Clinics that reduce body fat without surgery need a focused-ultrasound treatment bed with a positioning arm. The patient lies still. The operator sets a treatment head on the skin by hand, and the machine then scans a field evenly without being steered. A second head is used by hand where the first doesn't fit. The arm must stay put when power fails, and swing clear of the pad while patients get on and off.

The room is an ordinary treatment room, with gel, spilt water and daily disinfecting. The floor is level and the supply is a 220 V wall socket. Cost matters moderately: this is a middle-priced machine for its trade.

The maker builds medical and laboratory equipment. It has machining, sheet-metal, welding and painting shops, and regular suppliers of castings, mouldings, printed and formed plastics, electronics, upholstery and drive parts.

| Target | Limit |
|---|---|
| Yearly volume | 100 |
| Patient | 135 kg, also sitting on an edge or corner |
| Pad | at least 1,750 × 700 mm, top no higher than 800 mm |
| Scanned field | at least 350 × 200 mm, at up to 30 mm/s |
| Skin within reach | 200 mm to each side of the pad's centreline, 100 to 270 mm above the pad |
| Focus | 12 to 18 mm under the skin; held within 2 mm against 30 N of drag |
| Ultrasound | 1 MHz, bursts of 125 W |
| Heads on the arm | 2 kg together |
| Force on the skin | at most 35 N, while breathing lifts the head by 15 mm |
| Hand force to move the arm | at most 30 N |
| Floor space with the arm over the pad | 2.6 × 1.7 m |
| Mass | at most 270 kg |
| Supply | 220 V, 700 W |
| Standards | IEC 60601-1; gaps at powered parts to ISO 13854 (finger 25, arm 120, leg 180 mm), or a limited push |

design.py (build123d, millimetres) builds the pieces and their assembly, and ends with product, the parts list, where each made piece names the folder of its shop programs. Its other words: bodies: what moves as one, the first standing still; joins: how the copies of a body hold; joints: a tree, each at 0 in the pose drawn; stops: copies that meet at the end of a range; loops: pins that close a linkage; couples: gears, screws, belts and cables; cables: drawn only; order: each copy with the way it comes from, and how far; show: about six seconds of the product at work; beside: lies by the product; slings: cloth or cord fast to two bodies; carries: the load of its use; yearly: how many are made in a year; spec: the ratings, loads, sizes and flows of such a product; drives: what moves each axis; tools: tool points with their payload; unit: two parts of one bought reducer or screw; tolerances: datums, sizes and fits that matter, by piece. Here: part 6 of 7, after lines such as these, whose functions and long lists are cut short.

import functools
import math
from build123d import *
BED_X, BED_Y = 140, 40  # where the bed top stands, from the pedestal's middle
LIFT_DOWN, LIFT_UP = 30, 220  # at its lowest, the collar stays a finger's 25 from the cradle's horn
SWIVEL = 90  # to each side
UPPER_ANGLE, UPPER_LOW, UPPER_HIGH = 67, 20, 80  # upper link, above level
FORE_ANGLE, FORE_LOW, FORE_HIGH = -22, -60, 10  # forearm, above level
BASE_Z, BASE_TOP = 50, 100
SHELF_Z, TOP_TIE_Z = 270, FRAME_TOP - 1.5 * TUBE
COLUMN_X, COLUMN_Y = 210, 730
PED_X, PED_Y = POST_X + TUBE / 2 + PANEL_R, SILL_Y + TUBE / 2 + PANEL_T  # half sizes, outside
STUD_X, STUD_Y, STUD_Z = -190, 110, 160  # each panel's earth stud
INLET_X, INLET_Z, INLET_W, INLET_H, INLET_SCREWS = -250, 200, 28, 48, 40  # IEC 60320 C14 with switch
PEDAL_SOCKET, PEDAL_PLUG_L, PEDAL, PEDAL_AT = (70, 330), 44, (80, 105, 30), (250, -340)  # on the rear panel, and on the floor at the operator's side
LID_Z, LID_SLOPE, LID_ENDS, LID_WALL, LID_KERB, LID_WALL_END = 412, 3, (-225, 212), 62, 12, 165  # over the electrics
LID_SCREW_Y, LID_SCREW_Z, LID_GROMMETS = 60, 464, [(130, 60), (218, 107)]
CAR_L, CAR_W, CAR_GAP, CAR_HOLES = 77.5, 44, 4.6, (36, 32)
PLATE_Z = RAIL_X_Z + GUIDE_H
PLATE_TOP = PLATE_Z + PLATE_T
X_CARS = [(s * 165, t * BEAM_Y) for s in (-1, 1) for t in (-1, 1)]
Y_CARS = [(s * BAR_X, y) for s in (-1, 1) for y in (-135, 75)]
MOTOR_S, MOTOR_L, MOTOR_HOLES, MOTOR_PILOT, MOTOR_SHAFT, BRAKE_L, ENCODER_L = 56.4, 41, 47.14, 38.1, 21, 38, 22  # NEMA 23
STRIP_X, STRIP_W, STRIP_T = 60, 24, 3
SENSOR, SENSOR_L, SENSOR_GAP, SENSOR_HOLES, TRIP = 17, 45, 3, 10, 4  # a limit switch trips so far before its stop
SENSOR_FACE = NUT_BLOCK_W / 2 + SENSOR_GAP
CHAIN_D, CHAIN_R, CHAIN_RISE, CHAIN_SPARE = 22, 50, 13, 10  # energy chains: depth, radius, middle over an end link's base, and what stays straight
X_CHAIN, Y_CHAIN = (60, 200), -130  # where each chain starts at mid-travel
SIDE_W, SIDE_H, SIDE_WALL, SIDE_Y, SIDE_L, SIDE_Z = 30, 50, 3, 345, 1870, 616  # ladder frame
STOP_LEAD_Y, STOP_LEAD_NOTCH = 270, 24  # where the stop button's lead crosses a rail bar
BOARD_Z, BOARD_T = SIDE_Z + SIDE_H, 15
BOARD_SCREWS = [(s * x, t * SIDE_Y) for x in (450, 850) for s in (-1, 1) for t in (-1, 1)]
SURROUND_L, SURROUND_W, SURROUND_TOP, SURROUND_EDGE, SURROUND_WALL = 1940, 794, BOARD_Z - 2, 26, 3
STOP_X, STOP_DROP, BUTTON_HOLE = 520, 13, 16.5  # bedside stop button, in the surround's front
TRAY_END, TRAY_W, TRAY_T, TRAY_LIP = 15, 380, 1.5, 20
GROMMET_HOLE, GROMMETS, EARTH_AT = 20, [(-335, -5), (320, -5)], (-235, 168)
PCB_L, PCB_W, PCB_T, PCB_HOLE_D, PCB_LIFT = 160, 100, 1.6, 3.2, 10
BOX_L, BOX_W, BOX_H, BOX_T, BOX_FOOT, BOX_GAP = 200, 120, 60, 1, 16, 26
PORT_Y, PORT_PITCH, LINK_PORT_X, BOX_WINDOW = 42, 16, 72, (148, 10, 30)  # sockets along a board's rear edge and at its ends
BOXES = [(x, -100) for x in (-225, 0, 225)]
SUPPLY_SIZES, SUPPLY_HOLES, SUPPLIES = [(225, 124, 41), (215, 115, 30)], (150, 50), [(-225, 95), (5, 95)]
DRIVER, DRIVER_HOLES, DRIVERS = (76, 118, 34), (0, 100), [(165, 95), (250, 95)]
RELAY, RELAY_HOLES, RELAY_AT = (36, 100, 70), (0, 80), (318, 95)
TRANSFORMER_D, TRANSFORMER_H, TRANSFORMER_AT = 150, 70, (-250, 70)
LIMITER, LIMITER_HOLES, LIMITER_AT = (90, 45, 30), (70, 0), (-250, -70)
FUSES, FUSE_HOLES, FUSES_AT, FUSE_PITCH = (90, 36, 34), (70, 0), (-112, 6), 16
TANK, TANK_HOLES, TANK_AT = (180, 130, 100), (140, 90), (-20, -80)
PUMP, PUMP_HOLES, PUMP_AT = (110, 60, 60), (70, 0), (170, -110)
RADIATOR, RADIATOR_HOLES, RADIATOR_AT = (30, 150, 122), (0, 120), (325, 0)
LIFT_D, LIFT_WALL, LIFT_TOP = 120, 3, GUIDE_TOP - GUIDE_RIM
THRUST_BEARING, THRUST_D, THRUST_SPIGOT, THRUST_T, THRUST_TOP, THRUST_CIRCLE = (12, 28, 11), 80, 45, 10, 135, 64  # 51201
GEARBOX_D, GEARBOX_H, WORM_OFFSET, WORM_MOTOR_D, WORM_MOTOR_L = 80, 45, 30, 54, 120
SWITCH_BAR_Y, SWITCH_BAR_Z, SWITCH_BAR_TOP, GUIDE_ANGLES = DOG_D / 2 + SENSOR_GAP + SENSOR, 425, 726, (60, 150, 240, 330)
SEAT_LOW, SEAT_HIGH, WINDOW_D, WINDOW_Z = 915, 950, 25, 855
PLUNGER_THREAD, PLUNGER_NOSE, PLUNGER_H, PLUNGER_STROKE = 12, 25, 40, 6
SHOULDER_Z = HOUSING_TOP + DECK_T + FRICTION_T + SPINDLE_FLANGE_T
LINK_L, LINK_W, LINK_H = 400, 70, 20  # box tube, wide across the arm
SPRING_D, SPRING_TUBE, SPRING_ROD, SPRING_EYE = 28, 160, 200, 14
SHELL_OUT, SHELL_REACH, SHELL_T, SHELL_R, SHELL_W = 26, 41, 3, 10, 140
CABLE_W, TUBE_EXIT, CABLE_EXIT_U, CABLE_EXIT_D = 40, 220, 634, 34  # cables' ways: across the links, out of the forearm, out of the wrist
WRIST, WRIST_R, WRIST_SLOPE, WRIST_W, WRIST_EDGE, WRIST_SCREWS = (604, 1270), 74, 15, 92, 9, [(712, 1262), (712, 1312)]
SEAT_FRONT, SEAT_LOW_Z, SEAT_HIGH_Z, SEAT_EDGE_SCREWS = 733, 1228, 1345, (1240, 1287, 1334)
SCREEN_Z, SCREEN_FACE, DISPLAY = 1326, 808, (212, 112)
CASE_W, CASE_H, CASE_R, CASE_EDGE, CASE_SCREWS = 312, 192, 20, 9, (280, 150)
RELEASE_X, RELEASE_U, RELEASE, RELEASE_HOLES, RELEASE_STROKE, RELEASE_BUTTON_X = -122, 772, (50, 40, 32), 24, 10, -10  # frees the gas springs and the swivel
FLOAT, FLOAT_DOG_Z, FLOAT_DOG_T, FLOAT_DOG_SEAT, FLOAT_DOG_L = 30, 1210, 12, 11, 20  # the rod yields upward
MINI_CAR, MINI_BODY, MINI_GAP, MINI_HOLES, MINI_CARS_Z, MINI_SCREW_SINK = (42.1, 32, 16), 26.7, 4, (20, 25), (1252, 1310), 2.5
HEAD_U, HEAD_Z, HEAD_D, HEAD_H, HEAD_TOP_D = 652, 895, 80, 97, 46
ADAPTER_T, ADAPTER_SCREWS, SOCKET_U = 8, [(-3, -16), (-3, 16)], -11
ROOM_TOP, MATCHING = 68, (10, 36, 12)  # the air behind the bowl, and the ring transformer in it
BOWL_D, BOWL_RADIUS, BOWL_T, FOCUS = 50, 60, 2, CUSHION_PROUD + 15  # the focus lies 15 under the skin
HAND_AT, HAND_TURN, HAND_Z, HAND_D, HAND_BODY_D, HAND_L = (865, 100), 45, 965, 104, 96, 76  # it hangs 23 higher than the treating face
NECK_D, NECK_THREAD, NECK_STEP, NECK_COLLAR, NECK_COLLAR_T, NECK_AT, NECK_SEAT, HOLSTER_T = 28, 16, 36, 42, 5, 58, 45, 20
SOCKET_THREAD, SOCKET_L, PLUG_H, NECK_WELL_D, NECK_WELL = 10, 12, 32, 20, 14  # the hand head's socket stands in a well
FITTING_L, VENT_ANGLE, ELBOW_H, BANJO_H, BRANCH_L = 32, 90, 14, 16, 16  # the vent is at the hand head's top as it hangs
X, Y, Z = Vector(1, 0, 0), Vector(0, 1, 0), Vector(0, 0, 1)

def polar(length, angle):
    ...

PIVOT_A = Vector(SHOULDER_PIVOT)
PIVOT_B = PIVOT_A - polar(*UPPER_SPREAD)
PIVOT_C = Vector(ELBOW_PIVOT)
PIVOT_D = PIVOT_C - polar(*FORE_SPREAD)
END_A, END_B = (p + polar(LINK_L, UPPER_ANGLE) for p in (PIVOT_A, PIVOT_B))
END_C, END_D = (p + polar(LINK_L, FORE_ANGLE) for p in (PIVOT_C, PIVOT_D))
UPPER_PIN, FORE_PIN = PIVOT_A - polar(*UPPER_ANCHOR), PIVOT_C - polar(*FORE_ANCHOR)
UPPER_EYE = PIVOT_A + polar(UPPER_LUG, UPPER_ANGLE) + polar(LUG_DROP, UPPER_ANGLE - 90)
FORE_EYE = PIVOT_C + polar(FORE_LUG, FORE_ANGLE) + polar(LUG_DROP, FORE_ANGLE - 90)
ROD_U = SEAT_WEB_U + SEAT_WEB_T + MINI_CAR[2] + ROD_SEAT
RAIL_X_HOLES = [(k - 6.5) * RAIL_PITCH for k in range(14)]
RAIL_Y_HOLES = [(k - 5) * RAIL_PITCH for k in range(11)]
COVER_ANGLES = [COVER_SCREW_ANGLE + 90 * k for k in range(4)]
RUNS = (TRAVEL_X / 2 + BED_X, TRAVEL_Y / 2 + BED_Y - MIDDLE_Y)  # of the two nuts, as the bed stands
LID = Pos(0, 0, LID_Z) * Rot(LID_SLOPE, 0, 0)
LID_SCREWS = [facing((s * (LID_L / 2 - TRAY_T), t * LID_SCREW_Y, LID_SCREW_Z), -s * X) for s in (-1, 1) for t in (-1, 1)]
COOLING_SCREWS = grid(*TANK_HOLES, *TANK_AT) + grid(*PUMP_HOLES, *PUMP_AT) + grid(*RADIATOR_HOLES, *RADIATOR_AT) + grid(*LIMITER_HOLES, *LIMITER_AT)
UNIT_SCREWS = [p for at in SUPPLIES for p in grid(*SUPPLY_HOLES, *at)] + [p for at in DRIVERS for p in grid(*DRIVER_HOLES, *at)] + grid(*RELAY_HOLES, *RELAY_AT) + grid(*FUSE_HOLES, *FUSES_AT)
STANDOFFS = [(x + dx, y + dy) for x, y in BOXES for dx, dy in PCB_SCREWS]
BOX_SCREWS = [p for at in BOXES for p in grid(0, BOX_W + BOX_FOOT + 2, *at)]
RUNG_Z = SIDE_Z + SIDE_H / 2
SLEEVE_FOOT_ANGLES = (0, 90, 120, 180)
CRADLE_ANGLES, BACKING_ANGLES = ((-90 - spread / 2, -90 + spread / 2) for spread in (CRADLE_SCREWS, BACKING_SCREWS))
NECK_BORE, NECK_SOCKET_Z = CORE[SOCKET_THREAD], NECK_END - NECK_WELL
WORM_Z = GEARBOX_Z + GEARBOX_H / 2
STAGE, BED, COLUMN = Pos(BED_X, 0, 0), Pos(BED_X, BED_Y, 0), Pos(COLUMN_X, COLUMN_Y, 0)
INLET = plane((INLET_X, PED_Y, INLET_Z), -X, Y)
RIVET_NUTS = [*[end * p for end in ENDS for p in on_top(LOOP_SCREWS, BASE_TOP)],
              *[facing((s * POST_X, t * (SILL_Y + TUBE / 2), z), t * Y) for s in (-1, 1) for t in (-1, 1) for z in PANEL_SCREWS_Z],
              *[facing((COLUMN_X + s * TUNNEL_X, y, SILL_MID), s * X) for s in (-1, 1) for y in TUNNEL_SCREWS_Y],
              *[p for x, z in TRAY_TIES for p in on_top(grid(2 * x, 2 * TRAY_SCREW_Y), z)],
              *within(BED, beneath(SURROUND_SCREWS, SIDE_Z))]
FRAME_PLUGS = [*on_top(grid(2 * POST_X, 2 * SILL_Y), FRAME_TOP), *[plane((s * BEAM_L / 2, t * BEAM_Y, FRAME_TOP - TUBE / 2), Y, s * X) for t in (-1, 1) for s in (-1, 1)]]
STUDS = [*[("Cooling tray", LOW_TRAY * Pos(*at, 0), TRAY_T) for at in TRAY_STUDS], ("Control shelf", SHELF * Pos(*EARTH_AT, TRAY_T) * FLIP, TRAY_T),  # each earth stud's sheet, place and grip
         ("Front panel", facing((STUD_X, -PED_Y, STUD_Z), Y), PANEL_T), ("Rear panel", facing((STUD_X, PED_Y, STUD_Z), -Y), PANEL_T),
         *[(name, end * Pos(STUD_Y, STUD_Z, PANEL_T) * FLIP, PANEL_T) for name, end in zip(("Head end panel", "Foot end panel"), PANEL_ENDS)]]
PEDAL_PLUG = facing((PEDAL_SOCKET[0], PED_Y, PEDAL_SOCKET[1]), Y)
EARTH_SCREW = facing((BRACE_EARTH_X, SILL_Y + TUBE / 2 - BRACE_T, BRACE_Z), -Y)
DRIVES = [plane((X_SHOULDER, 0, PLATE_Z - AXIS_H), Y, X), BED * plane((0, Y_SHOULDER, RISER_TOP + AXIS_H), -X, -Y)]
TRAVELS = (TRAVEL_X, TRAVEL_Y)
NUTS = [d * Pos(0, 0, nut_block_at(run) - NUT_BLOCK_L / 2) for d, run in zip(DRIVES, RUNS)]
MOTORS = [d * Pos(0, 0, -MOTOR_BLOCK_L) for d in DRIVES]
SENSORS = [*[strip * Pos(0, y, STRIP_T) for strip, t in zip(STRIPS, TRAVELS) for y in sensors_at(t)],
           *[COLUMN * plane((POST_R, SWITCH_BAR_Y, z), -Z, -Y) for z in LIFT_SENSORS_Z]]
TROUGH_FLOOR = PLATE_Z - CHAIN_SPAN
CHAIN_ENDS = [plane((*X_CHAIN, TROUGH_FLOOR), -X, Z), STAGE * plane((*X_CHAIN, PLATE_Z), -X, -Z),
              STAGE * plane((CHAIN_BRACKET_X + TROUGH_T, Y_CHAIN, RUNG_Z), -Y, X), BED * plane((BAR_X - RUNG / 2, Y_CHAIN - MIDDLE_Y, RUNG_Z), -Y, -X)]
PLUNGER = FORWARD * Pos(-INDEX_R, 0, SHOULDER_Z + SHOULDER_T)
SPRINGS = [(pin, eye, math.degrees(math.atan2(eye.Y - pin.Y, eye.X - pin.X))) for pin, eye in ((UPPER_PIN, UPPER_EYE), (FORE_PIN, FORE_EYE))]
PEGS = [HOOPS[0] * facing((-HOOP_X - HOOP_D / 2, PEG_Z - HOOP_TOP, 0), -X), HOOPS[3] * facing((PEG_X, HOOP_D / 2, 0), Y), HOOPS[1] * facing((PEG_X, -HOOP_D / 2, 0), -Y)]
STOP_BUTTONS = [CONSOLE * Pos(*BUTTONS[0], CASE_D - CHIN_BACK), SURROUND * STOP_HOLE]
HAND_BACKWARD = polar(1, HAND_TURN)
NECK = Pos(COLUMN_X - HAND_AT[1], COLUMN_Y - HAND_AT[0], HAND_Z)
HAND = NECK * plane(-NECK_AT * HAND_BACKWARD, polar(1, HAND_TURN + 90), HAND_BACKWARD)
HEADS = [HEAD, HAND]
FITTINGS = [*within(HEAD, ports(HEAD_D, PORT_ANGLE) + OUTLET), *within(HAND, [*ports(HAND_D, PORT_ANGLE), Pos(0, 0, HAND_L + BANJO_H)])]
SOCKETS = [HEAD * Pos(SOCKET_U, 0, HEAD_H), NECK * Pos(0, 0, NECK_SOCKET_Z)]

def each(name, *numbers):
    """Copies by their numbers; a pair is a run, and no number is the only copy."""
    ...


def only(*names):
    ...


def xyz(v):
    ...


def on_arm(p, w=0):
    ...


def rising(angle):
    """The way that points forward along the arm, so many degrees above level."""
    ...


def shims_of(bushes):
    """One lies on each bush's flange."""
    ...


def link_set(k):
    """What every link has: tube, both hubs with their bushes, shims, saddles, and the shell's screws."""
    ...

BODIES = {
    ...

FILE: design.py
    "upper spring tube": each("Gas spring tube", 1),
    "fore spring rod": each("Gas spring rod", 2),
    "fore spring tube": each("Gas spring tube", 2),
}


def joined(how, name, other, *pairs):
    return [[f"{name}-{a}", f"{other}-{b}", how] for a, b in pairs or [(1, 1)]]


def all_of(first, second):
    return [(a, b) for a in first for b in second]


def in_pairs(count, start=1):
    """Two copies of the first piece to each copy of the second."""
    return [(k, (k + 1) // 2) for k in range(start, count + 1)]


def alike(count):
    return [(k, k) for k in range(1, count + 1)]


RIVETED = [tube for name, tubes, nuts in (("Foot loop", 2, 4), ("Upright", 4, 2), ("Outrigger", 2, 2), ("Cross tie", 4, 2), ("Side rail", 2, 4)) for tube in each(name, (1, tubes)) for _ in range(nuts)]

JOINS = [
    *joined("weld", "Cross tie", "Sill", *all_of((1, 2), (1, 2))),
    *joined("weld", "Upright", "Sill", (1, 1), (2, 2), (3, 1), (4, 2)),
    *joined("weld", "Upright", "Cross tie", (1, 3), (2, 3), (3, 4), (4, 4)),
    *joined("weld", "Upright", "Top tie", *in_pairs(4)),
    *joined("weld", "Beam", "Top tie", *all_of((1, 2), (1, 2))),
    *joined("weld", "Rail bed", "Beam", *alike(2)),
    *joined("weld", "Drive ledge", "Beam", *all_of((1, 2), (1, 2))),
    *joined("weld", "Brace bar", "Upright", (1, 2), (1, 4)),
    *joined("weld", "Chain trough", "Upright", (1, 2), (1, 4)),
    *joined("weld", "Foot loop", "Sill", *all_of((1, 2), (1, 2))),
    *joined("weld", "Foot gusset", "Foot loop", (1, 1), (2, 2), (3, 2), (4, 1)),
    *joined("weld", "Outrigger", "Sill", (1, 2), (2, 2)),
    *joined("weld", "Outrigger", "Heel plate", *in_pairs(2)),
    *joined("weld", "Column pad", "Outrigger", *alike(2)),
    *joined("weld", "Tunnel side", "Tunnel roof", *in_pairs(2)),
    *joined("weld", "Drip ledge", "Rear panel"),
    *joined("weld", "Rung", "Side rail", *all_of((1, 2, 3, 4), (1, 2))),
    *joined("weld", "Rail bar", "Side rail", *all_of((1, 2), (1, 2))),
    *[join for name in ("Lift flange", "Post lug", "Switch bar", "Lock pad") for join in joined("weld", name, "Lift body")],
    *[join for name in ("Nut carrier", "Lift plate") for join in joined("weld", name, "Ram")],
    *joined("weld", "Shoulder hub", "Link tube", *alike(2)),
    *joined("weld", "Link hub", "Link tube", *alike(4), (5, 3), (6, 4)),
    *joined("weld", "Shell saddle", "Link tube", *in_pairs(8)),
    *joined("weld", "Lug plate", "Link tube", (1, 1), (2, 3)),
    *joined("weld", "Spring lug", "Lug plate", *in_pairs(4)),
    *joined("weld", "Cradle horn", "Horn backing"),
    *joined("weld", "Stop finger", "Shoulder hub", (1, 2)),
    *joined("weld", "Stop finger", "Link hub", (2, 3)),
    *joined("weld", "Cable plate", "Link tube", (1, 3)),
    *joined("weld", "Hoop", "Console bracket", *all_of((1, 2, 3, 4), (1,))),
    *joined("weld", "Grip", "Console bracket", *in_pairs(2)),
    *joined("weld", "Hoop peg", "Hoop", (1, 1), (2, 4), (3, 2)),
    *joined("press", "Standoff", "Control shelf", *all_of(range(1, len(STANDOFFS) + 1), (1,))),
    *[join for k, (sheet, _, _) in enumerate(STUDS, 1) for join in joined("press", "Earth stud", sheet, (k, 1))],
    *[[f"Rivet nut-{k}", tube, "crimp"] for k, tube in enumerate(RIVETED, 1)],
    *joined("snap", "Circlip", "X ball screw"),
    *joined("snap", "Circlip", "Y ball screw", (2, 1)),
    *joined("press", "Floating bearing inner", "X ball screw"),
    *joined("press", "Floating bearing inner", "Y ball screw", (2, 1)),
    *joined("press", "Fixed bearing inner", "Lead screw", (5, 1)),
    *joined("press", "Fixed bearing outer", "Thrust housing", (5, 1)),
    *joined("press", "Thrust bearing runner", "Lead screw"),
    *joined("press", "Guide bush", "Guide sleeve", *in_pairs(2)),
    *joined("press", "Wiper", "Guide sleeve"),
    *joined("press", "Swivel bearing cup", "Swivel housing", *in_pairs(2)),
    *joined("press", "Swivel bearing cone", "Spindle"),
    *joined("press", "Shoulder bush", "Shoulder hub", *in_pairs(4)),
    *joined("press", "Link bush", "Link hub", *in_pairs(12)),
    *joined("press", "Frame plug", "Upright", *alike(4)),
    *joined("press", "Frame plug", "Beam", (5, 1), (6, 1), (7, 2), (8, 2)),
    *joined("press", "Hoop plug", "Hoop", *in_pairs(8)),
    *[join for name, plate in (("Shoulder dowel", "Shoulder plate"), ("Elbow dowel", "Elbow web"), ("Seat dowel", "Seat web")) for join in joined("press", name, plate, *all_of((1, 2, 3, 4), (1,)))],
    *joined("press", "Locating pin", "Carrier rod"),
    *joined("press", "Locating pin", "Head handle", (2, 1)),
    *joined("press", "Stem pin", "Head handle"),
    *joined("press", "Port insert", "Coupling chamber"),  # knurled, and melted in
    *joined("press", "Port insert", "Hand head chamber", (2, 1), (3, 1)),
    *joined("clamp", "Coupling", "X ball screw"),
    *joined("clamp", "Coupling", "Y ball screw", (2, 1)),
    *joined("clamp", "Coupling", "Stepper shaft", *alike(2)),
    *joined("clamp", "Locking piece", "Feed rod"),
    *joined("glue", "End buffer", "Bearing retainer", (1, 1), (3, 2)),
    *joined("glue", "End buffer", "End block", (2, 1), (4, 2)),
    *joined("glue", "Screw bellows", "End block", (1, 2)),
    *joined("glue", "Door boss", "Door"),
    *[join for k, side in ((1, "near"), (2, "far")) for name, half in (("Turret arch", "Turret"), ("Turret back", "Turret"), ("Drum cap", "Drum")) for join in joined("glue", name, f"{half} {side}", (k, 1))],
    *joined("glue", "Friction ring", "Swivel deck"),
    *joined("glue", "Pad foam", "Pad board"),
    *joined("glue", "Pad cover", "Pad board"),
    *[join for k, body in enumerate(("Head body", "Hand head body"), 1) for name in ("Focusing ceramic", "Matching transformer", "Bleed tube") for join in joined("glue", name, body, (k, 1))],
    *joined("glue", "Bleed tube", "Focusing ceramic", *alike(2)),
    *joined("rests", "Disposable sheet", "Pad cover"),
    *joined("rests", "Hand head neck", "Holster"),
]


def joint(name, kind, on, moves, at, axis, limits=None, **more):
    return {"name": name, "type": kind, "on": on, "moves": moves, "at": xyz(at), "axis": xyz(axis), **({"range": list(limits)} if limits else {}), **more}


def pivot(name, on, moves, at, limits=None, **more):
    return joint(name, "hinge", on, moves, on_arm(at), -X, limits, **more)


X_RANGE, Y_RANGE = ((-run, t - run) for t, run in zip(TRAVELS, RUNS))
UPPER_RANGE, FORE_RANGE = (UPPER_LOW - UPPER_ANGLE, UPPER_HIGH - UPPER_ANGLE), (FORE_LOW - FORE_ANGLE, FORE_HIGH - FORE_ANGLE)
GAS_SPRINGS = [[f"Gas spring rod-{k}", f"Gas spring tube-{k}"] for k in (1, 2)]

JOINTS = [
    joint("bed x", "slide", "frame", "stage", NUTS[0].position, X, X_RANGE),
    joint("x screw", "hinge", "frame", "x screw", DRIVES[0].position, X),
    joint("bed y", "slide", "stage", "bed", NUTS[1].position, Y, Y_RANGE),
    joint("y screw", "hinge", "bed", "y screw", DRIVES[1].position, Y),
    joint("lift", "slide", "frame", "ram", on_arm((0, LIFT_TOP)), Z, (-LIFT_DOWN, LIFT_UP)),
    joint("lift screw", "hinge", "frame", "lift screw", on_arm((0, THRUST_TOP)), Z),
    joint("swivel", "hinge", "ram", "shoulder", on_arm((0, SEAT_HIGH)), Z, (-SWIVEL, SWIVEL), holds_by=only("Index pin", "Index ring"), after={"index pin": PLUNGER_STROKE}),
    joint("index pin", "slide", "shoulder", "index pin", PLUNGER.position, Z, (0, PLUNGER_STROKE), holds_by=only("Index plunger", "Index pin")),
    pivot("shoulder", "shoulder", "upper arm", PIVOT_B, UPPER_RANGE, holds_by=GAS_SPRINGS[0]),
    pivot("upper tie", "shoulder", "upper tie", PIVOT_A),
    pivot("elbow connector", "upper arm", "elbow", END_B),
    pivot("elbow", "elbow", "forearm", PIVOT_C, FORE_RANGE, holds_by=GAS_SPRINGS[1]),
    pivot("forearm tie", "elbow", "forearm tie", PIVOT_D),
    pivot("head seat", "forearm", "seat", END_C),
    joint("head float", "slide", "seat", "carrier", on_arm((ROD_U, sum(MINI_CARS_Z) / 2)), Z, (0, FLOAT), holds_by="load"),
    *[j for stage, on, (pin, eye, angle) in zip(("upper", "fore"), ("shoulder", "elbow"), SPRINGS)
      for j in (pivot(f"{stage} spring eye", on, f"{stage} spring rod", pin), joint(f"{stage} spring", "slide", f"{stage} spring rod", f"{stage} spring tube", on_arm(eye), rising(angle)))],
]

LOOPS = [{"between": pair, "at": xyz(on_arm(at)), "axis": xyz(X)} for pair, at in (
    (["upper tie", "elbow"], END_A), (["forearm tie", "seat"], END_D), (["upper spring tube", "upper tie"], UPPER_EYE), (["fore spring tube", "forearm"], FORE_EYE))]

STOPS = [{"joint": name, "at": at, "between": [a, b]} for name, at, a, b in (
    ("bed x", X_RANGE[0], "X ball nut-1", "End buffer-1"), ("bed x", X_RANGE[1], "X ball nut-1", "End buffer-2"),
    ("bed y", Y_RANGE[0], "Y ball nut-1", "End buffer-3"), ("bed y", Y_RANGE[1], "Y ball nut-1", "End buffer-4"),
    ("lift", -LIFT_DOWN, "Lift plate-1", "Guide sleeve-1"), ("lift", LIFT_UP, "Stop sleeve-1", "Post lug-1"),
    *[("index pin", at, "Index pin-1", "Index plunger-1") for at in (0, PLUNGER_STROKE)],
    *[("swivel", at, "Swivel stop screw-1", "Swivel deck-1") for at in (-SWIVEL, SWIVEL)],
    *[("shoulder", at, "Stop finger-1", "Shoulder plate-1") for at in UPPER_RANGE],
    *[("elbow", at, "Stop finger-2", "Seat web-1") for at in FORE_RANGE],
    *[("head float", at, "Float dog-1", "Seat web-1") for at in (0, FLOAT)])]


# ---------------------------------------------------------------- Order of assembly
def put(copies, way=Z, travel=100, **more):
    return {"put": [copies] if isinstance(copies, str) else copies, "from": xyz(way), "travel": travel, **more}


def led(copies, *moves):
    return {"put": [copies] if isinstance(copies, str) else copies, "path": [xyz(move) for move in moves]}


def group(name, *steps):
    return {"group": name, "steps": list(steps)}


def each_way(name, ways, travel, first=1):
    """One step for the copies that come from the same side; ways has one entry a copy."""
    sides = [xyz(way) for way in ways]
    return [put([f"{name}-{first + k}" for k, other in enumerate(sides) if other == side], side, travel) for n, side in enumerate(sides) if side not in sides[:n]]


def outward(angles):
    return [polar(1, a) for a in angles]


def out_of(places):
    return [Plane(p).z_dir for p in places]


def bearing(name, k, way):
    return put([f"{name} inner-{k}", f"{name} outer-{k}"], way, 40)


def rail_steps(axis, way, along, screws, cars):
    """The carriages are pushed aside for the screws under them."""
    carriages = each(f"{axis} carriage", (1, 4))
    hidden = [any(abs(s - car) < CAR_L / 2 + 5 for car in cars) for s in screws] * 2
    free, covered = ([f"{axis} rail screw-{k + 1}" for k, h in enumerate(hidden) if h == state] for state in (False, True))
    return [put(each(f"{axis} rail", 1, 2) + carriages, way, 60), put(free, way, 40), put(covered, way, 40, aside={c: xyz(-90 * along) for c in carriages})]


def drive_steps(k, axis, way, *covers):
    """A ball screw between its two blocks, with its motor; way leads away from the motor."""
    four = (4 * k - 3, 4 * k)
    return [put(f"Motor block-{k}"), bearing("Fixed bearing", 2 * k - 1, way), bearing("Fixed bearing", 2 * k, way), put(f"Bearing retainer-{k}", way, 20), put(each("Retainer screw", four), way, 20),
            put(f"End buffer-{2 * k - 1}", way, 20), put(only(f"{axis} ball screw", f"{axis} ball nut"), way, 80), put(f"Nut block-{k}", way, 400), put(each("Ball nut screw", four), -way, 25),
            put(f"Ball screw lock nut-{k}", -way, 80), put(f"Coupling-{k}", -way, 60), put([f"Stepper motor-{k}", f"Stepper shaft-{k}"], -way, 40), put(each("Motor screw", four), -way, 160),
            put(each("Coupling screw", 2 * k - 1, 2 * k), Plane(DRIVES[k - 1]).y_dir, 40), *covers,
            group(f"{axis} end", put(f"End block-{k}"), put(f"End buffer-{2 * k}", -way, 20)), put(f"@{axis} end", way, 50), bearing("Floating bearing", k, way), put(f"Circlip-{k}", way, 20)]


def switch_steps(k, axis, way):
    return [put(f"{axis} switch strip-1", way, 40), put(each("Strip screw", 2 * k - 1, 2 * k), way, 20), put(each("Proximity switch", (3 * k - 2, 3 * k)), way, 40), put(each("Switch screw", (6 * k - 5, 6 * k)), way, 30)]


def link_steps(k, angle, *more):
    """Welds a link, and presses its bushes in; grease holds the shims on them until the pins are in."""
    tube, near, near_a, near_b, far, far_a, far_b = link_set(k)[:7]
    side = rising(angle + (90 if k % 2 else -90))
    return [put(tube), put(near, -rising(angle), 30), put(far, rising(angle), 30), put(each("Shell saddle", 2 * k - 1, 2 * k), side, 40), *more, put([near_a, far_a], -X, 30), put([near_b, far_b], X, 30),
            put(shims_of([near_a, far_a]), -X, 20), put(shims_of([near_b, far_b]), X, 20)]


def shell_steps(k, shell, angle):
    side = rising(angle + (90 if k % 2 else -90))
    return [put(shell, side, 120), put(each("Shell screw", (4 * k - 3, 4 * k)), side, 20)]


def spring_steps(k, pin, angle):
    return [put(GAS_SPRINGS[k - 1], rising(angle + 90), 150), put(each("Spring spacer", 2 * k - 1, 2 * k), rising(angle + 90), 150), put(f"Pivot pin-{pin}", -X, 180)]


def cover_steps(k, side, way):
    """One side of turret and drum, glued on the bench."""
    return [group(f"turret {side}", put(f"Turret {side}-1"), put(f"Turret arch-{k}", Z, 20), put(f"Turret back-{k}", Z, 90)), put(f"@turret {side}", way, 140),
            group(f"drum {side}", put(f"Drum {side}-1"), put(f"Drum cap-{k}", way, 20)), put(f"@drum {side}", way, 120)]


def head_steps(k, body, chamber, rim, way, first, *vent):
    """The socket is screwed in first, while its leads hang free. Transformer and bowl are soldered on outside the body, and glued in after their slack."""
    feed, drain = out_of(FITTINGS[2 * k - 2:2 * k])
    return [put(body), *first, put(f"Coax socket-{k}", Z, 50), put(f"Water fitting-{2 * k}", drain, 20), put(f"Matching transformer-{k}", way, 50), put(f"Focusing ceramic-{k}", way, 30), put(f"Bleed tube-{k}", way, 50),
            {"put": [f"Chamber seal-{k}"], "in_place": "opened"}, group(f"chamber {k}", put(chamber), put(f"Port insert-{k}", feed, 20), *vent[:1]), put(f"@chamber {k}", way, 40), put(f"Water fitting-{2 * k - 1}", feed, 20), *vent[1:],
            group(f"window {k}", put(rim), put(f"Membrane-{k}", -way, 20), put(f"Membrane seal-{k}", -way, 20)), put(f"@window {k}", way, 20)]


def earthed(sheet):
    """A sheet with its clinch studs and their nuts."""
    numbers = [k for k, (name, _, _) in enumerate(STUDS, 1) if name == sheet]
    way = Plane(STUDS[numbers[0] - 1][1]).z_dir
    return [put(f"{sheet}-1"), put(each("Earth stud", *numbers), -way, 20), put(each("Earth nut", *numbers), way, 20)]


def chain_steps(k):
    way = Plane(CHAIN_ENDS[k - 1]).z_dir
    return [put(f"Chain end-{k}", way, 20), put(each("Chain screw", 2 * k - 1, 2 * k), way, 30)]


def fork_steps(name, screws):
    """Two cheeks go on the dowels of the plate between them."""
    return [*each_way(f"{name} dowel", SIDES * 2, 30), *each_way(f"{name} cheek", SIDES, 30), *each_way(f"{name} screw", SIDES * screws, 35)]


SIDES = [-X, X]
ORDER = [
    # The welded base on its feet
    put("Sill-1"), put(each("Cross tie", 1, 2), Y, 30), put("Sill-2", Y, 30), put(each("Upright", (1, 4)), Z, 30), *each_way("Cross tie", SIDES, 60, 3), *each_way("Top tie", SIDES, 60), put(each("Beam", 1, 2), Z, 30),
    put(each("Rail bed", 1, 2), Z, 30), put(each("Drive ledge", 1, 2), Z, 60), put("Brace bar-1", Y, 30), put("Chain trough-1", Y, 70), put(each("Foot loop", 1, 2), Z, 60), put(each("Foot gusset", (1, 4)), -Z, 30),
    put(each("Outrigger", 1, 2), Y, 30), put("Heel plate-1", -Z, 30), put(each("Column pad", 1, 2), Z, 30),
    *each_way("Rivet nut", out_of(RIVET_NUTS[:28]), 20), *each_way("Frame plug", out_of(FRAME_PLUGS), 20), put("Earth screw-1", -Y, 20),
    *[step for k in range(1, 6) for step in (group(f"foot {k}", put(f"Levelling foot-{k}"), put(f"Foot nut-{k}", Z, 60)), put(f"@foot {k}", -Z, 50))],
    # Lengthwise guides and drive
    *rail_steps("X", Z, X, RAIL_X_HOLES, [BED_X + x for x, _ in X_CARS]),
    *switch_steps(1, "X", Z), *chain_steps(1),
    group("x drive", *drive_steps(1, "X", X)), put("@x drive", Z, 100), put(each("Block screw", (1, 6)), -Z, 30),
    # Column
    group("swivel", put("Swivel housing-1"), put("Swivel bearing cup-1", Z, 30), put("Swivel bearing cup-2", -Z, 100), put("Swivel deck-1", Z, 20), put(each("Deck screw", (1, 4)), Z, 30), put("Friction ring-1", Z, 20),
          group("spindle", put("Spindle-1"), put("Swivel bearing cone-1", -Z, 100)), put("@spindle", Z, 120), put("Swivel bearing cone-2", -Z, 100), put("Spindle nut-1", -Z, 90),
          put("Index ring-1", Z, 40), put(each("Index ring screw", (1, 4)), Z, 30)),
    group("guide", put("Guide sleeve-1"), put("Guide bush-1", -Z, 50), put("Guide bush-2", Z, 50), put("Wiper-1", Z, 20)),
    group("ram", put("Ram-1"), put("Nut carrier-1", -Z, 40), put("Lift plate-1", Z, 20), put("Switch post-1", -Z, 20), put("Post screw-1", Z, 40), put("@swivel", Z, 20), put(each("Housing screw", (1, 4)), -Z, 35),
          put("@guide", -Z, 520), put("Key ring-1", -Z, 270), put(each("Key ring screw", (1, 4)), -Z, 280), put(only("Lead screw", "Lead nut"), -Z, 280), put(each("Lead nut screw", (1, 4)), -Z, 30)),
    group("column", put("Lift flange-1"), put("Lift body-1", Z, 20), put("Post lug-1", X, 60), put("Switch bar-1", X, 30), put("Lock pad-1", -Y, 30),
          put(each("Lift switch", 1, 2), X, 40), put(each("Switch screw", (13, 16)), -Y, 30),
          put("@ram", Z, 750), *each_way("Guide screw", outward(GUIDE_ANGLES) * 2, 20), put("Stop sleeve-1", -Z, 40), put("Limit dog-1", -Z, 30), put("Post screw-2", -Z, 40), put("Thrust washer-1", -Z, 90),
          group("thrust", put("Thrust housing-1"), bearing("Fixed bearing", 5, -Z), put(only("Thrust bearing seat", "Thrust bearing runner"), Z, 20)), put("@thrust", -Z, 90), put(each("Thrust screw", 1, 2), -Z, 30),
          put(only("Lift motor", "Lift worm wheel"), -Z, 60), put(each("Lift motor screw", (1, 4)), -Z, 80), put("Pin cap-21", -Z, 20), put("Cap screw-21", -Z, 30),
          put("Locking piece-1", -Y, 30), put(each("Lock screw", 1, 2), -Y, 40), put("Feed rod-1", -Y, 40), put("Pinch screw-1", -X, 60)),
    put("@column", Z, 500), put(each("Column bolt", (1, 4)), Z, 40), put("Feed rod bolt-1", -Y, 50),
    # Cooling, electrics and the column's covers
    group("cooling", *earthed("Cooling tray"), put(only("Transformer", "Inrush limiter", "Tank", "Pump", "Radiator"), Z, 30), put(only("Transformer screw") + each("Cooling screw", (1, len(COOLING_SCREWS))), -Z, 30),
          put("Fan-1", Z, 140), put(each("Fan screw", (1, 4)), -X, 35)),
    led("@cooling", 5 * Z, 1200 * X), put(each("Tray screw", (1, 4)), Z, 460), led("Splash wall-1", 25 * Z, -500 * Y), put(each("Splash screw", 1, 2), Z, 30),
    group("electrics", *earthed("Control shelf"), put(each("Grommet", 1, 2), Z, 20), put(each("Standoff", (1, len(STANDOFFS))), -Z, 20), put(each("Stepper driver", 1, 2) + only("Power supply", "Amplifier supply", "Safety relay", "Fuse block"), Z, 30),
          put(each("Unit screw", (1, len(UNIT_SCREWS))), -Z, 20), put(only("Screen board", "Head board", "Bedside board"), Z, 30), put(each("Board screw", (1, len(STANDOFFS))), Z, 20),
          put(each("Control box", (1, 3)), Z, 70), put(each("Box screw", (1, len(BOX_SCREWS))), Z, 80)),
    led("@electrics", 12 * Z, 1200 * X), put(each("Tray screw", (5, 8)), Z, 300),
    group("rear", *earthed("Rear panel"), put("Drip ledge-1", -Y, 50), put(each("Filler coupling", 1, 2) + only("Pedal socket"), Y, 40), put(each("Filler nut", 1, 2) + only("Socket nut"), -Y, 40)),
    led("@rear", 45 * Y, 500 * Z), put(each("Rear panel screw", (1, 4)), Y, 20), put("Mains inlet-1", Y, 50), put(each("Inlet screw", 1, 2), Y, 20),
    group("tunnel", put("Tunnel roof-1"), put(each("Tunnel side", 1, 2), -Z, 30)), put("@tunnel", Z, 430), *each_way("Tunnel screw", SIDES * 2, 20),
    group("outer sleeve", put("Outer sleeve-1"), group("horn", put("Horn backing-1"), put("Cradle horn-1", Z, 170)), put("@horn", Z, 190), *each_way("Backing screw", outward(BACKING_ANGLES) * 2, 20),
          led("Hose cradle-1", -30 * Y, -30 * Z), *each_way("Cradle screw", [-way for way in outward(CRADLE_ANGLES)], 25)),
    put("@outer sleeve", Z, 960), put("Sleeve hatch-1", Z, 960), *each_way("Sleeve screw", outward(SLEEVE_FOOT_ANGLES), 20), put("Inner sleeve-1", Z, 470), put("Sleeve ring-1", Z, 260), *each_way("Ring screw", outward(COVER_ANGLES), 20),
    put("Collar-1", Z, 70), *each_way("Collar screw", outward(COVER_ANGLES), 40),
    # Bed top and crosswise drive
    group("bed", put("Side rail-1"), put(each("Rung", (1, 4)) + each("Rail bar", 1, 2), Y, 30), put("Side rail-2", Y, 30), put(each("Rivet nut", (29, 36)), -Z, 20),
          *rail_steps("Y", -Z, Y, RAIL_Y_HOLES, [y - BED_Y for _, y in Y_CARS]),
          *chain_steps(4), group("surround", put("Surround-1"), put("Stop button-2", out_of(STOP_BUTTONS)[1], 40), put("Button nut-2", -out_of(STOP_BUTTONS)[1], 40)), put("@surround", -Z, 90), put(each("Surround screw", (1, 8)), -Z, 20),
          group("stage", put("Stage plate-1"), *chain_steps(2), put("Chain bracket-1", Z, 20), put(each("Chain screw", 9, 10), Z, 70), *chain_steps(3), put(each("Carriage riser", 1, 2), Z, 20)),
          put("@stage", -Z, 90), put(each("Y carriage screw", (1, 16)), -Z, 40)),
    put("@bed", Z, 100), put(each("X carriage screw", (1, 16)), Z, 100), led(each("X nut block screw", (1, 4)), -120 * Z, -400 * Y), put("Nut riser-1", Z, 100),
    group("y drive", *drive_steps(2, "Y", -Y, put("Screw bellows-1", -Y, 60), put("Motor guard-1", -Z, 30), put(each("Guard screw", (1, 4)), -Z, 30)), put(each("Drive strap", 1, 2), Z, 20), put(each("Block screw", (7, 12)), Z, 30), *switch_steps(2, "Y", -Z)),
    put("@y drive", Z, 100), put(each("Strap screw", (1, 8)), Z, 30), put(each("Y nut block screw", (1, 4)), Z, 100),
    # The pedestal's covers and the pad
    group("lid", put("Drip lid-1"), put(each("Grommet", 3, 4), Plane(LID).z_dir, 20)), put("@lid", -Plane(LID).y_dir, 480), *each_way("Lid screw", out_of(LID_SCREWS), 20),
    group("front", *earthed("Front panel")), put("@front", -Y, 250), group("door", put("Door-1"), put("Door boss-1", -Y, 20)), put("@door", -Y, 30), put(each("Door screw", (1, 4)), -Y, 20),
    group("foot end", *earthed("Foot end panel")), put("@foot end", X, 50), group("head end", *earthed("Head end panel")), put("@head end", -X, 50),
    *each_way("End panel screw", [-X] * 4 + [X] * 4, 20), put(each("Foot cover", 1, 2), Z, 60), put(each("Foot cover screw", (1, 4)), Z, 40), put(each("Foot cover screw", (5, 8)), Z, 40),
    *each_way("Tub end", [X, -X], 220), put(each("Tub screw", (1, 8)), -Z, 20),
    group("pad", put("Pad board-1"), put("Pad foam-1", Z, 30), put("Pad cover-1", Z, 80)), put("@pad", Z, 30), put(each("Pad screw", (1, len(BOARD_SCREWS))), -Z, 80),
    put("Clamp disc-1", -Y, 20), put("Clamp knob-1", -Y, 20), put("Clamp screw-1", -Y, 60), put("Disposable sheet-1", Z, 80),
    # Upper parallelogram
    group("shoulder plate", put("Shoulder plate-1"), put("Swivel stop screw-1", Z, 60), put(only("Index plunger", "Index pin"), Z, 40), *fork_steps("Shoulder", 2)),
    put("@shoulder plate", Z, 40), put(each("Spindle screw", (1, 4)), Z, 160),
    group("upper low", *link_steps(2, UPPER_ANGLE, put("Stop finger-1", -Z, 30)), *shell_steps(2, "Upper low shell-1", UPPER_ANGLE)), put("@upper low", Z, 200), put("Shoulder pin-2", -X, 180),
    *spring_steps(1, 1, UPPER_ANGLE),
    group("upper top", *link_steps(1, UPPER_ANGLE, put("Lug plate-1", rising(UPPER_ANGLE - 90), 30), put(each("Spring lug", 1, 2), rising(UPPER_ANGLE - 90), 30))), put("@upper top", rising(UPPER_ANGLE + 90), 100), put("Shoulder pin-1", -X, 180),
    led("Spring bolt-1", -36 * X, 170 * rising(UPPER_ANGLE)), led("Spring nut-1", 20 * X, 170 * rising(UPPER_ANGLE)),
    group("elbow", put("Elbow web-1"), *fork_steps("Elbow", 2)), put("@elbow", rising(UPPER_ANGLE), 150), put(each("Pivot pin", 2, 3), -X, 180),
    # Forearm parallelogram
    group("forearm tie", *link_steps(4, FORE_ANGLE), *shell_steps(4, "Forearm low shell-1", FORE_ANGLE)), put("@forearm tie", rising(FORE_ANGLE), 120), put("Pivot pin-5", -X, 180),
    *spring_steps(2, 6, FORE_ANGLE),
    group("forearm", *link_steps(3, FORE_ANGLE, put("Lug plate-2", rising(FORE_ANGLE - 90), 30), put(each("Spring lug", 3, 4), rising(FORE_ANGLE - 90), 30),
                                 put("Stop finger-2", -Y, 30), put("Cable plate-1", rising(FORE_ANGLE + 90), 30))),
    put("@forearm", rising(FORE_ANGLE + 90), 120), put("Pivot pin-4", -X, 180), led("Spring bolt-2", -36 * X, 150 * rising(FORE_ANGLE)), led("Spring nut-2", 20 * X, 150 * rising(FORE_ANGLE)),
    # Head seat with the console
    group("case", put("Screen case-1"), put(only("Stop button", "Start button"), -Y, 40), led(each("Button nut", 1, 3), 29 * Y, 70 * Z, 60 * Y), put("Visor-1", Z, 20), put(each("Visor screw", 1, 2), Z, 20),
          put(only("Release case", "Release button"), -Z, 50), put(each("Release screw", 1, 2), -Z, 50)),
    group("rod", put("Carrier rod-1"), put("Float dog-1", -X, 20), put("Float dog screw-1", -X, 40), put("Locating pin-1", -Z, 20), put(only("Float rail") + each("Float carriage", 1, 2), Y, 30),
          *[put(f"Float rail screw-{k}", Y, 30, aside={f"Float carriage-{n}": [0, 0, z] for n, z in enumerate(shifts, 1)}) for k, shifts in enumerate(((8,), (-8,), (-12, -26)), 1)]),
    group("bracket", put("Console bracket-1"), *each_way("Hoop", [Z, Z, -Z, -Z], 60), *each_way("Grip", SIDES, 30), *each_way("Hoop peg", out_of(PEGS), 20), *each_way("Hoop plug", [-Z] * 4 + [Z] * 4, 20), *each_way("Peg knob", out_of(PEGS), 20)),
    group("seat", put("Seat web-1"), put("Contact switch-1", Y, 40), put("Contact nut-1", Y, 20), put("@rod", -Y, 40), put(each("Float carriage screw", (1, 8)), Y, 30), *fork_steps("Seat", 3),
          put("@bracket", -Y, 30), put(each("Bracket screw", (1, 6)), -Y, 80), put(each("Panel spacer", (1, 4)), -Y, 80), put("Touch panel-1", -Y, 60), put(each("Panel screw", (1, 4)), Y, 60)),
    put("@seat", -Y, 120), put(each("Pivot pin", 7, 8), -X, 180), *each_way("Pin cap", SIDES * 10, 20), *each_way("Cap screw", SIDES * 10, 25),
    # Covers
    *shell_steps(1, "Top shell-1", UPPER_ANGLE), *shell_steps(3, "Top shell-2", FORE_ANGLE),
    *cover_steps(1, "near", -X), *cover_steps(2, "far", X), put(each("Turret screw", (1, 4)), Z, 40), put(each("Drum screw", (1, 4)), Z, 60),
    put("Wrist cover near-1", -X, 200), put("Wrist cover far-1", X, 200), *each_way("Wrist screw", SIDES * 2, 25), put("@case", -Y, 100), put(each("Case screw", (1, 4)), Y, 20),
    # Carrier and heads
    group("carrier", put("Head carrier-1"), put("Holster-1", -Z, 20), put(each("Holster screw", 1, 2), -Z, 40)), put("@carrier", -Z, 30), put("Carrier bolt-1", -Z, 50),
    group("head", *head_steps(1, "Head body-1", "Coupling chamber-1", "Membrane ring-1", -Z, []),
          group("handle", put("Head handle-1"), put("Stem pin-1", Y, 30), put("Locating pin-2", -Z, 20), put("Head adapter-1", -Z, 20), put("Handle screw-1", -Z, 30)), put("@handle", Z, 40), put(each("Adapter screw", 1, 2), Z, 30)),
    put("@head", -Z, 70), put("Pinch knob-1", X, 50),

    group("hand head", *head_steps(2, "Hand head body-1", "Hand head chamber-1", "Hand head ring-1", -HAND_BACKWARD, [put("Hand head neck-1", Z, 30), put("Vent banjo-1", HAND_BACKWARD, 20)],
                                   put("Port insert-3", Z, 20), put("Vent elbow-1", Z, 20))),
    led("@hand head", (HOLSTER_T + 2) * Z, -80 * Y), put("Foot switch-1", -Y, 100),
]


def cable(d, finish, *way):
    """A line through corners, each rounded. A name says which body holds the corners after it, and a number their radius."""
    body, bend, corners, bends = "frame", 4.5 * d, [], []
    for item in way:
        if isinstance(item, str):
            body = item
        elif isinstance(item, int):
            bend = item
        else:
            corners.append((body, Vector(item)))
            bends.append(bend)
    legs = [b - a for (_, a), (_, b) in zip(corners, corners[1:])]
    tangents = [0, *[math.tan(math.radians(a.get_angle(b)) / 2) for a, b in zip(legs, legs[1:])], 0]
    through = [(*corners[0], legs[0])]
    for k, (body, corner) in enumerate(corners[1:-1], 1):
        reach = tangents[k] * min(bends[k], *[0.97 * legs[n].length / (tangents[n] + tangents[n + 1] + 1e-6) for n in (k - 1, k)])
        through += [(body, corner + s * reach * leg.normalized(), leg) for s, leg in ((-1, legs[k - 1]), (1, legs[k])) if s > 0 or reach > 0.5]
    through.append((*corners[-1], legs[-1]))
    return {"d": d, "finish": finish, "through": [[body, xyz(point), xyz(heading.normalized())] for body, point, heading in through]}


def beside(way, offset):
    """The same way, shifted sideways from its start on."""
    points, shifted = [Vector(p) for p in way if not isinstance(p, str)], []
    legs = [(b - a).normalized() for a, b in zip(points, points[1:])]
    for point, a, b in zip(points, legs[:1] + legs, legs + legs[-1:]):
        shifted.append(point + offset - a * offset.dot(a + b) / a.dot(a + b))
        offset = offset - (a + b) * offset.dot(b) / (1 + a.dot(b))
    return [p if isinstance(p, str) else shifted.pop(0) for p in way]


def spot(place, x=0, y=0, z=0):
    return (place * Pos(x, y, z)).position


def level(point, z):
    return Vector(tuple(point)[0], tuple(point)[1], z)


def port_x(k):
    return (k - 4) * PORT_PITCH


def port(board, k, lane, z):
    """Out of a socket, through the box's window into the lane behind, and up or down to z."""
    start = Vector(BOXES[board][0] + port_x(k), BOXES[board][1] + PORT_Y, SHELF_Z + PCB_LIFT + PCB_T + 3)
    out = Vector(start.X, BOXES[board][1] + BOX_W / 2, SHELF_Z + TRAY_T + sum(BOX_WINDOW[1:]) / 2)
    return [start, out, Vector(out.X, lane, out.Z), Vector(out.X, lane, z)]


def terminal(at, dx, dy, high, z):
    """Up from a terminal of a unit on the shelf."""
    point = Vector(at[0] + dx, at[1] + dy, SHELF_Z + TRAY_T + high)
    return [point, level(point, z)]


def at_supply(k, dy, z):
    length, _, high = SUPPLY_SIZES[k]
    return terminal(SUPPLIES[k], length / 2 - 8, dy, high / 2, z)


def at_driver(k, dy, z):
    return terminal(DRIVERS[k], 6 - DRIVER[0] / 2, dy, DRIVER[2] / 2, z)


def at_relay(dx, side, z):
    return terminal(RELAY_AT, dx, side * (RELAY[1] / 2 - 8), RELAY[2] - 20, z)


def at_fuses(way, z):
    """Way 0 is the feed."""
    return terminal(FUSES_AT, (way - 2) * FUSE_PITCH, FUSES[1] / 2 - 6, FUSES[2] / 2, z)


def at_limiter(side, z):
    return [on_tray(LIMITER_AT, side * (LIMITER[0] / 2 - 7), 0, high) for high in (LIMITER[2] / 2, z)]


def down_through(k, dx, z0, z1):
    return [level(Vector(GROMMETS[k]) + Vector(dx), z) for z in (z0, z1)]


def through_lid(k, dx, dy, top):
    at = spot(LID, *LID_GROMMETS[k]) + Vector(dx, dy)
    return [level(at, z) for z in (UNDER_LID, top)]


def on_tray(at, dx, dy, z):
    return Vector(at[0] + dx, at[1] + dy, BASE_TOP + TRAY_T + z)


def to_switch(k, back=25):
    return [spot(SENSORS[k], SENSOR_FACE - STRIP_X + SENSOR_L + gap, 0, SENSOR / 2) for gap in (back, 0)]


def chain_way(k):
    """The middle of an energy chain, from its fixed end link round the loop to the moving one."""
    fixed, moving = (end * Pos(0, 0, CHAIN_RISE) for end in CHAIN_ENDS[2 * k:2 * k + 2])
    apex = (TRAVELS[k] - RUNS[k]) / 2 + CHAIN_SPARE + CHAIN_R
    holders = ("frame", "stage", "bed")
    return [holders[k], spot(fixed), spot(fixed, apex), holders[k + 1], spot(fixed, apex, 0, 2 * CHAIN_R), spot(moving)]


def to_bed(across, up):
    """A lead's way through the lid and both chains, so far from their middles: into the trough, over the stage plate's edge, and out beside the rail bar."""
    entry, lower, upper, lying = TROUGH_FLOOR + 30, TROUGH_FLOOR + CHAIN_RISE, PLATE_Z - CHAIN_RISE, PLATE_TOP + 8
    start = through_lid(1, 0, 0, entry)
    x, y = start[0].X, X_CHAIN[1]
    lengthwise, crosswise = ([p for n, p in enumerate(chain_way(k)) if n not in (1, 5)] for k in (0, 1))
    return beside([*start, (x, y, entry), (x - 48, y, entry), (x - 98, y, lower), *lengthwise, *[spot(STAGE, *p) for p in ((120, y, upper), (165, y, lying), (205, y, lying), (205, 20, lying))],
                   spot(CHAIN_ENDS[2], -65, 0, CHAIN_RISE), *crosswise, spot(CHAIN_ENDS[3], -250, 0, CHAIN_RISE)], Vector(across, -up, 0))


def on_bed(x, y, z=RUNG_Z):
    return spot(BED, x, y, z)


def column_way(offset):
    """From the pedestal through the tunnel, round a hanging loop that follows the lift, and up the hollow spindle."""
    down, up, foot = COLUMN.position + polar(91, 232), COLUMN.position + polar(91, 180), 210
    way = [on_arm((0, SHOULDER_Z + 30)), on_arm((0, WINDOW_Z)), level(up, WINDOW_Z), level(up, foot), level(down, foot), level(down, 335), Vector(down.X, PED_Y - 40, 335)]
    top, turn, window_at, rise, fall, bend, start = beside(way, offset)
    return ["frame", start, bend, fall, "ram", rise, window_at, turn, "shoulder", top]


def in_link(pivot_at, angle, along, w):
    return on_arm(pivot_at + polar(along, angle) + polar(34, angle - 90), w)


def arm_way(w):
    """Behind the gas spring's pin, between the upper links, under the elbow's web, and into the forearm."""
    gap = PIVOT_C + (FORE_PIN - PIVOT_C) * 0.57
    return ["shoulder", on_arm(UPPER_PIN + Vector(-28, -18), w), on_arm(UPPER_PIN + Vector(-28, 18), w), in_link(PIVOT_A, UPPER_ANGLE, -14, w), "upper arm", in_link(PIVOT_A, UPPER_ANGLE, LINK_L / 2, w),
            "elbow", in_link(PIVOT_A, UPPER_ANGLE, LINK_L - 32, w), on_arm(gap + polar(25, -12), w), "forearm", in_link(PIVOT_C, FORE_ANGLE, 120, w)]


def to_seat(k, w):
    """The whole way of the k-th line of the bundle, to between the seat's pivots."""
    return [*column_way(polar(7.5, 60 * k - 90)), *arm_way(w), "seat", in_link(PIVOT_C, FORE_ANGLE, LINK_L, w)]


def out_of_wrist(w, du, dw):
    return [on_arm((CABLE_EXIT_U + du - 4, END_C.Y - 50), w * 0.8), on_arm((CABLE_EXIT_U + du, WRIST[1] - WRIST_R + 22), dw)]


def slot_way(along):
    at = PIVOT_D + polar(along, FORE_ANGLE)
    return [in_link(PIVOT_C, FORE_ANGLE, along, CABLE_W), "forearm tie", on_arm(at + polar(SHELL_OUT + 25, FORE_ANGLE - 90), CABLE_W)]


def to_fitting(k):
    return [spot(FITTINGS[k], z=FITTING_L + gap) for gap in (23, 0)]


def from_stud(sheet, *heights):
    return [spot(stud, z=z) for name, stud, _ in STUDS if name == sheet for z in heights]


def bowden(k, w):
    """From the release button, through bracket and seat, back to the forearm's front end."""
    u, z = RELEASE_U + 4.5 * (k - 1), SCREEN_Z - CASE_H / 2
    return ["seat", on_arm((u, z), -RELEASE_X), on_arm((u, z + 20), -RELEASE_X), on_arm((SEAT_FRONT + 20, z + 16), 70), on_arm((SEAT_FRONT + 20, z + 16), w), on_arm((CABLE_EXIT_U, z + 22), w),
            in_link(PIVOT_C, FORE_ANGLE, LINK_L, w)]


def to_spring(k):
    pin, _, angle = SPRINGS[k]
    return [on_arm(pin + polar(42, angle), -34), on_arm(pin + polar(28, angle), -SPRING_EYE / 2)]


def from_plunger(w):
    """Out of its top, and over to the upper link's pivot."""
    return [spot(PLUNGER, z=PLUNGER_H), spot(PLUNGER, z=PLUNGER_H + 22), on_arm(UPPER_PIN + Vector(-34, 26), w), in_link(PIVOT_A, UPPER_ANGLE, -14, w)]


def head_leads(side):
    """Core or screen from each socket to its transformer, and from there to the bowl: each about 60 longer than its way, for soldering outside the body."""
    def loop(frame, r, z0, z1, turns=1):
        return [spot(frame, *tuple(polar(r, 90 * side + 90 * k))[:2], z0 + (z1 - z0) * k / (4 * turns)) for k in range(4 * turns + 1)]

    back, front = ROOM_TOP - MATCHING[2] - 3, BOWL_BACK + 5
    return [loop(SOCKETS[0], 4.2, -SOCKET_L, ROOM_TOP - HEAD_H, 3),
            [*[spot(NECK, side, 0, z) for z in (NECK_SOCKET_Z - SOCKET_L, NECK_SEAT - 20)], *[spot(HAND, *tuple(polar(20.5, 90 + side * a))[:2], NECK_AT) for a in (15, 45, 75, 105, 135)], spot(HAND, *tuple(polar(MATCHING[1] / 2, 90 + side * 160))[:2], NECK_AT)],
            *[[spot(head, 0, side * 13, back + 3), *loop(head, 13, back, front), spot(head, 0, -side * SOCKET_U, BOWL_BACK)] for head in HEADS]]


def backward(way):
    """The same corners, each on its body, from the other end."""
    body, held = "frame", []
    for item in way:
        if isinstance(item, str):
            body = item
        else:
            held = [body, item, *held]
    return held


POWER, SIGNAL, WATER, HOSE_GREY = "black rubber", "#55555a rubber", "#6d6d72 plastic", "#8d8a8c rubber"
EARTH_WIRE = "#9ab020 rubber"
SCREEN, HEAD_BOARD, BEDSIDE = range(3)
UNDER_LID, OVER_LID = LID_Z - 28, LID_Z + 38
RIGHT = polar(1, HAND_TURN - 90)
HOSE_BEND = 49
PLUG_TOP = HAND_Z + NECK_SOCKET_Z + PLUG_H
ARCH = [level(NECK.position + reach * RIGHT, PLUG_TOP + HOSE_BEND + 3) for reach in (102, 0)]
HOSE = [on_arm((CABLE_EXIT_U + 5, WRIST[1] - WRIST_R - 45), 3), on_arm((690, 1100), -62), on_arm((735, HAND_Z), -78), level(ARCH[0], HAND_Z), *ARCH, level(ARCH[1], PLUG_TOP)]
HUNG = [*HOSE[:2], "carrier", *HOSE[2:]]
INLET_BACK = spot(INLET, z=-30)
MAINS_RISE = INLET_Z - BASE_TOP - TRAY_T
EARTH_POINTS = from_stud("Cooling tray", 12)
LINK_Z = SHELF_Z + PCB_LIFT + PCB_T + 3
WINDOW_Z_CONSOLE = SCREEN_Z - 68
BOWL_BACK = math.sqrt((BOWL_RADIUS + BOWL_T) ** 2 - SOCKET_U**2) - FOCUS
MOTOR_LEAD, STOP_LEAD, *SWITCH_LEADS = (to_bed(*at) for at in ((-3.5, 0), (2.5, -2), (2.5, 2), (5.7, 1.6), (5.7, -1.6)))
LANE = COLUMN_X - 56  # where the column's bundle leaves the pedestal
OVER_RUNGS = BOARD_Z - 3.5

# Mains: inlet 220 V, fused at 5 A and switched in both poles, through the inrush limiter (20 A at most) to the isolating transformer, 800 VA, and on to both supplies.
# Earth: from the inlet to a stud of its own on the tray; from three more studs there, two wires each to the shelf, the four panels and the frame.
# 24 V 25 A from the power supply goes, by a short lead of 4 mm2, to the fuse block alone; all of its branches together take 15 A at most:
#   7.5 A, 1 mm2: through one contact of the safety relay to both stepper drivers (2 A each, and 0.3 A for each brake);
#   15 A, 1.5 mm2: the bedside board, with 1 A of logic (nine proximity switches, Hall pulses, pump, fan, tank) and, through the relay's second contact, the lift (6 A; started softly and held to 8.8 A);
#   2 A, 0.5 mm2: the screen board and the touch panel (0.5 A);
#   1 A, 0.5 mm2: the safety relay's coil and its stop buttons.
# Ultrasound, 48 V 4.4 A from the amplifier supply, through the relay's third contact: head board (2.7 A), a coaxial cable and plug to each head, and a matching transformer at each bowl.
#   The hand head gets its bursts only while the foot switch is held; a gate on the head board sees to that, and a timer there ends any burst after 70 ms.
# Each stepper, its brake and its encoder share one cable to their driver, which takes step and direction from the bedside board.
#   The bed can't push harder than 2 pi x 0.55 N m x 0.9 / 20 mm = 155 N, of which its seals and load take 20 to 60; held back, the driver's alarm stops both axes and the ultrasound.
# Both stop buttons lie in the relay's two channels and cut motion and ultrasound; the start button resets it. Without power the brakes hold the bed with 700 N, and gas springs and swivel stay locked.
# The lift runs only while its key on the touch panel is held. The index plunger's contact and the contact switch, in series, feed the coil of its "down" relay, and the bed stops when either opens.
CABLES = [
    cable(7, POWER, INLET_BACK, on_tray(TRANSFORMER_AT, 0, 80, MAINS_RISE), *at_limiter(1, MAINS_RISE)[::-1]),
    cable(7, POWER, *at_limiter(-1, MAINS_RISE), *[on_tray(TRANSFORMER_AT, -10, -48, z) for z in (MAINS_RISE, TRANSFORMER_H)]),
    cable(3, EARTH_WIRE, spot(INLET, -8, -14, -30), level(Vector(EARTH_AT), INLET_Z - 14), EARTH_POINTS[0]),
    *[cable(3, EARTH_WIRE, EARTH_POINTS[k], *way) for k, way in (
        (1, [on_tray(EARTH_AT, 30, 0, STUD_Z - BASE_TOP), *from_stud("Rear panel", 45, 12)]),
        (1, [on_tray(EARTH_AT, 50, 42, 100), level(spot(EARTH_SCREW, z=18), 250), *[spot(EARTH_SCREW, z=z) for z in (18, 2)]]),
        (2, [on_tray(EARTH_AT, -30, 6, 60), *from_stud("Control shelf", 40, 12)]),
        (2, [on_tray(EARTH_AT, -110, 0, 45), on_tray(EARTH_AT, -110, -STUD_Y - EARTH_AT[1], 45), *from_stud("Head end panel", 40, 12)]),
        (3, [on_tray(EARTH_AT, 75, 0, 45), on_tray(EARTH_AT, 75, -200, 45), *from_stud("Front panel", 90, 12)]),
        (3, [on_tray(EARTH_AT, 65, 37, 60), on_tray(EARTH_AT, 550, 37, 60), *from_stud("Foot end panel", 60, 12)]))],
    *[cable(6, POWER, on_tray(TRANSFORMER_AT, -20, dy, TRANSFORMER_H), on_tray(TRANSFORMER_AT, -20, dy, 115), *down_through(0, (0, dy / 8), 216, z), *at_supply(k, 45, z)[::-1]) for k, dy, z in ((0, 28, 335), (1, -28, 345))],
    cable(8, POWER, *at_supply(0, -35, 335), *at_fuses(0, 335)[::-1]),
    cable(6, POWER, *at_fuses(3, 372), *at_relay(-10, 1, 372)[::-1]),
    cable(4, POWER, *at_fuses(2, 378), *at_relay(-16, 1, 378)[::-1]),
    cable(6, POWER, *at_supply(1, 20, 362), *at_relay(0, 1, 362)[::-1]),
    *[cable(5, POWER, *at_relay(dx, -1, z), *at_driver(k, 36, z)[::-1]) for k, dx, z in ((0, -7, 360), (1, -14, 352))],
    cable(6, POWER, *port(BEDSIDE, 8, 8, 356), *at_relay(0, -1, 356)[::-1]),
    cable(5, POWER, *port(HEAD_BOARD, 7, 20, 366), *at_relay(7, -1, 366)[::-1]),
    cable(6, POWER, *port(BEDSIDE, 7, 14, 344), *at_fuses(4, 344)[::-1]),
    cable(4, POWER, *port(SCREEN, 7, 0, 350), *at_fuses(1, 350)[::-1]),
    cable(4, SIGNAL, *port(SCREEN, 5, -10, 322), *port(HEAD_BOARD, 5, -10, 322)[::-1]),
    cable(4, SIGNAL, *[(BOXES[k][0] + s * LINK_PORT_X, BOXES[k][1], LINK_Z) for k, s in ((HEAD_BOARD, 1), (BEDSIDE, -1))]),
    cable(4, SIGNAL, *port(HEAD_BOARD, 6, 12, PEDAL_SOCKET[1]), *[spot(PEDAL_PLUG, z=z) for z in (-50, -18)]),
    cable(5, SIGNAL, *[spot(PEDAL_PLUG, z=PEDAL_PLUG_L + gap) for gap in (0, 30)], level(spot(PEDAL_PLUG, z=PEDAL_PLUG_L + 30), 3), (PEDAL_AT[0], -150, 3),
          *[(PEDAL_AT[0], PEDAL_AT[1] + PEDAL[1] / 2 + gap, 4) for gap in (40, 0)]),
    *[cable(4, SIGNAL, *port(BEDSIDE, 4 + k, 26, z), *at_driver(k, -36, z)[::-1]) for k, z in ((0, 328), (1, 334))],
    # Pump, fan and tank
    *[cable(3, SIGNAL, *port(BEDSIDE, 6, lane, 320), *down_through(1, (0, lane + 5), 320, 245), level(end, 245), end) for lane, end in (
        (-9, on_tray(PUMP_AT, 40, 0, PUMP[2])), (-1, on_tray(RADIATOR_AT, -28, 40, RADIATOR[2] - 1)), (-5, on_tray(TANK_AT, -45, -25, TANK[2] + 14)))],
    # Motors and switches of the bed and the lift
    cable(8, POWER, *at_driver(0, 0, UNDER_LID - 40), *through_lid(0, -3, 0, OVER_LID), level(spot(MOTORS[0], z=-22), OVER_LID), spot(MOTORS[0], 0, -MOTOR_S / 2, -22)),
    *[cable(3, SIGNAL, *port(BEDSIDE, 0, 4 * k - 14, UNDER_LID), *through_lid(0, 3.5, 3.2 * k - 3.2, OVER_LID + 10), level(to_switch(k)[0], OVER_LID + 10), *to_switch(k)) for k in range(3)],
    *[cable(CHAIN_D, "black plastic", CHAIN_R, *chain_way(k)) for k in (0, 1)],
    cable(8, POWER, at_driver(1, 12, 0)[0] - 3.5 * X, CHAIN_R, *MOTOR_LEAD[1:-1], MOTOR_LEAD[-1] + 20 * Y, spot(MOTORS[1], -MOTOR_S / 2, -15, -30)),
    *[cable(3, SIGNAL, *port(BEDSIDE, 1, 4 * k - 14, lead[0].Z), CHAIN_R, *lead[:-1], 12, lead[-1] - 3.2 * k * Y, on_bed(94 + 3.2 * k, lead[-1].Y - BED_Y - 3.2 * k), *to_switch(3 + k, 22 + 3.2 * k))
      for k, lead in enumerate(SWITCH_LEADS)],
    cable(4, SIGNAL, *at_relay(14, -1, STOP_LEAD[0].Z), CHAIN_R, *STOP_LEAD, 18, *[on_bed(x, y, OVER_RUNGS) for x, y in ((205, STOP_LEAD_Y), (SIDE_L / 2 + 15, STOP_LEAD_Y))],
          on_bed(SIDE_L / 2 + 15, -SIDE_Y - 26, SURROUND_TOP - STOP_DROP), spot(STOP_BUTTONS[1], z=-25) + 7.5 * X),
    cable(7, POWER, *port(BEDSIDE, 3, 20, 338), (COLUMN_X + 56, PED_Y + 60, 338), (COLUMN_X + 56, PED_Y + 60, 150), (COLUMN_X + WORM_OFFSET, PED_Y + 140, WORM_Z), (COLUMN_X + WORM_OFFSET, COLUMN_Y - 50 - WORM_MOTOR_L, WORM_Z)),
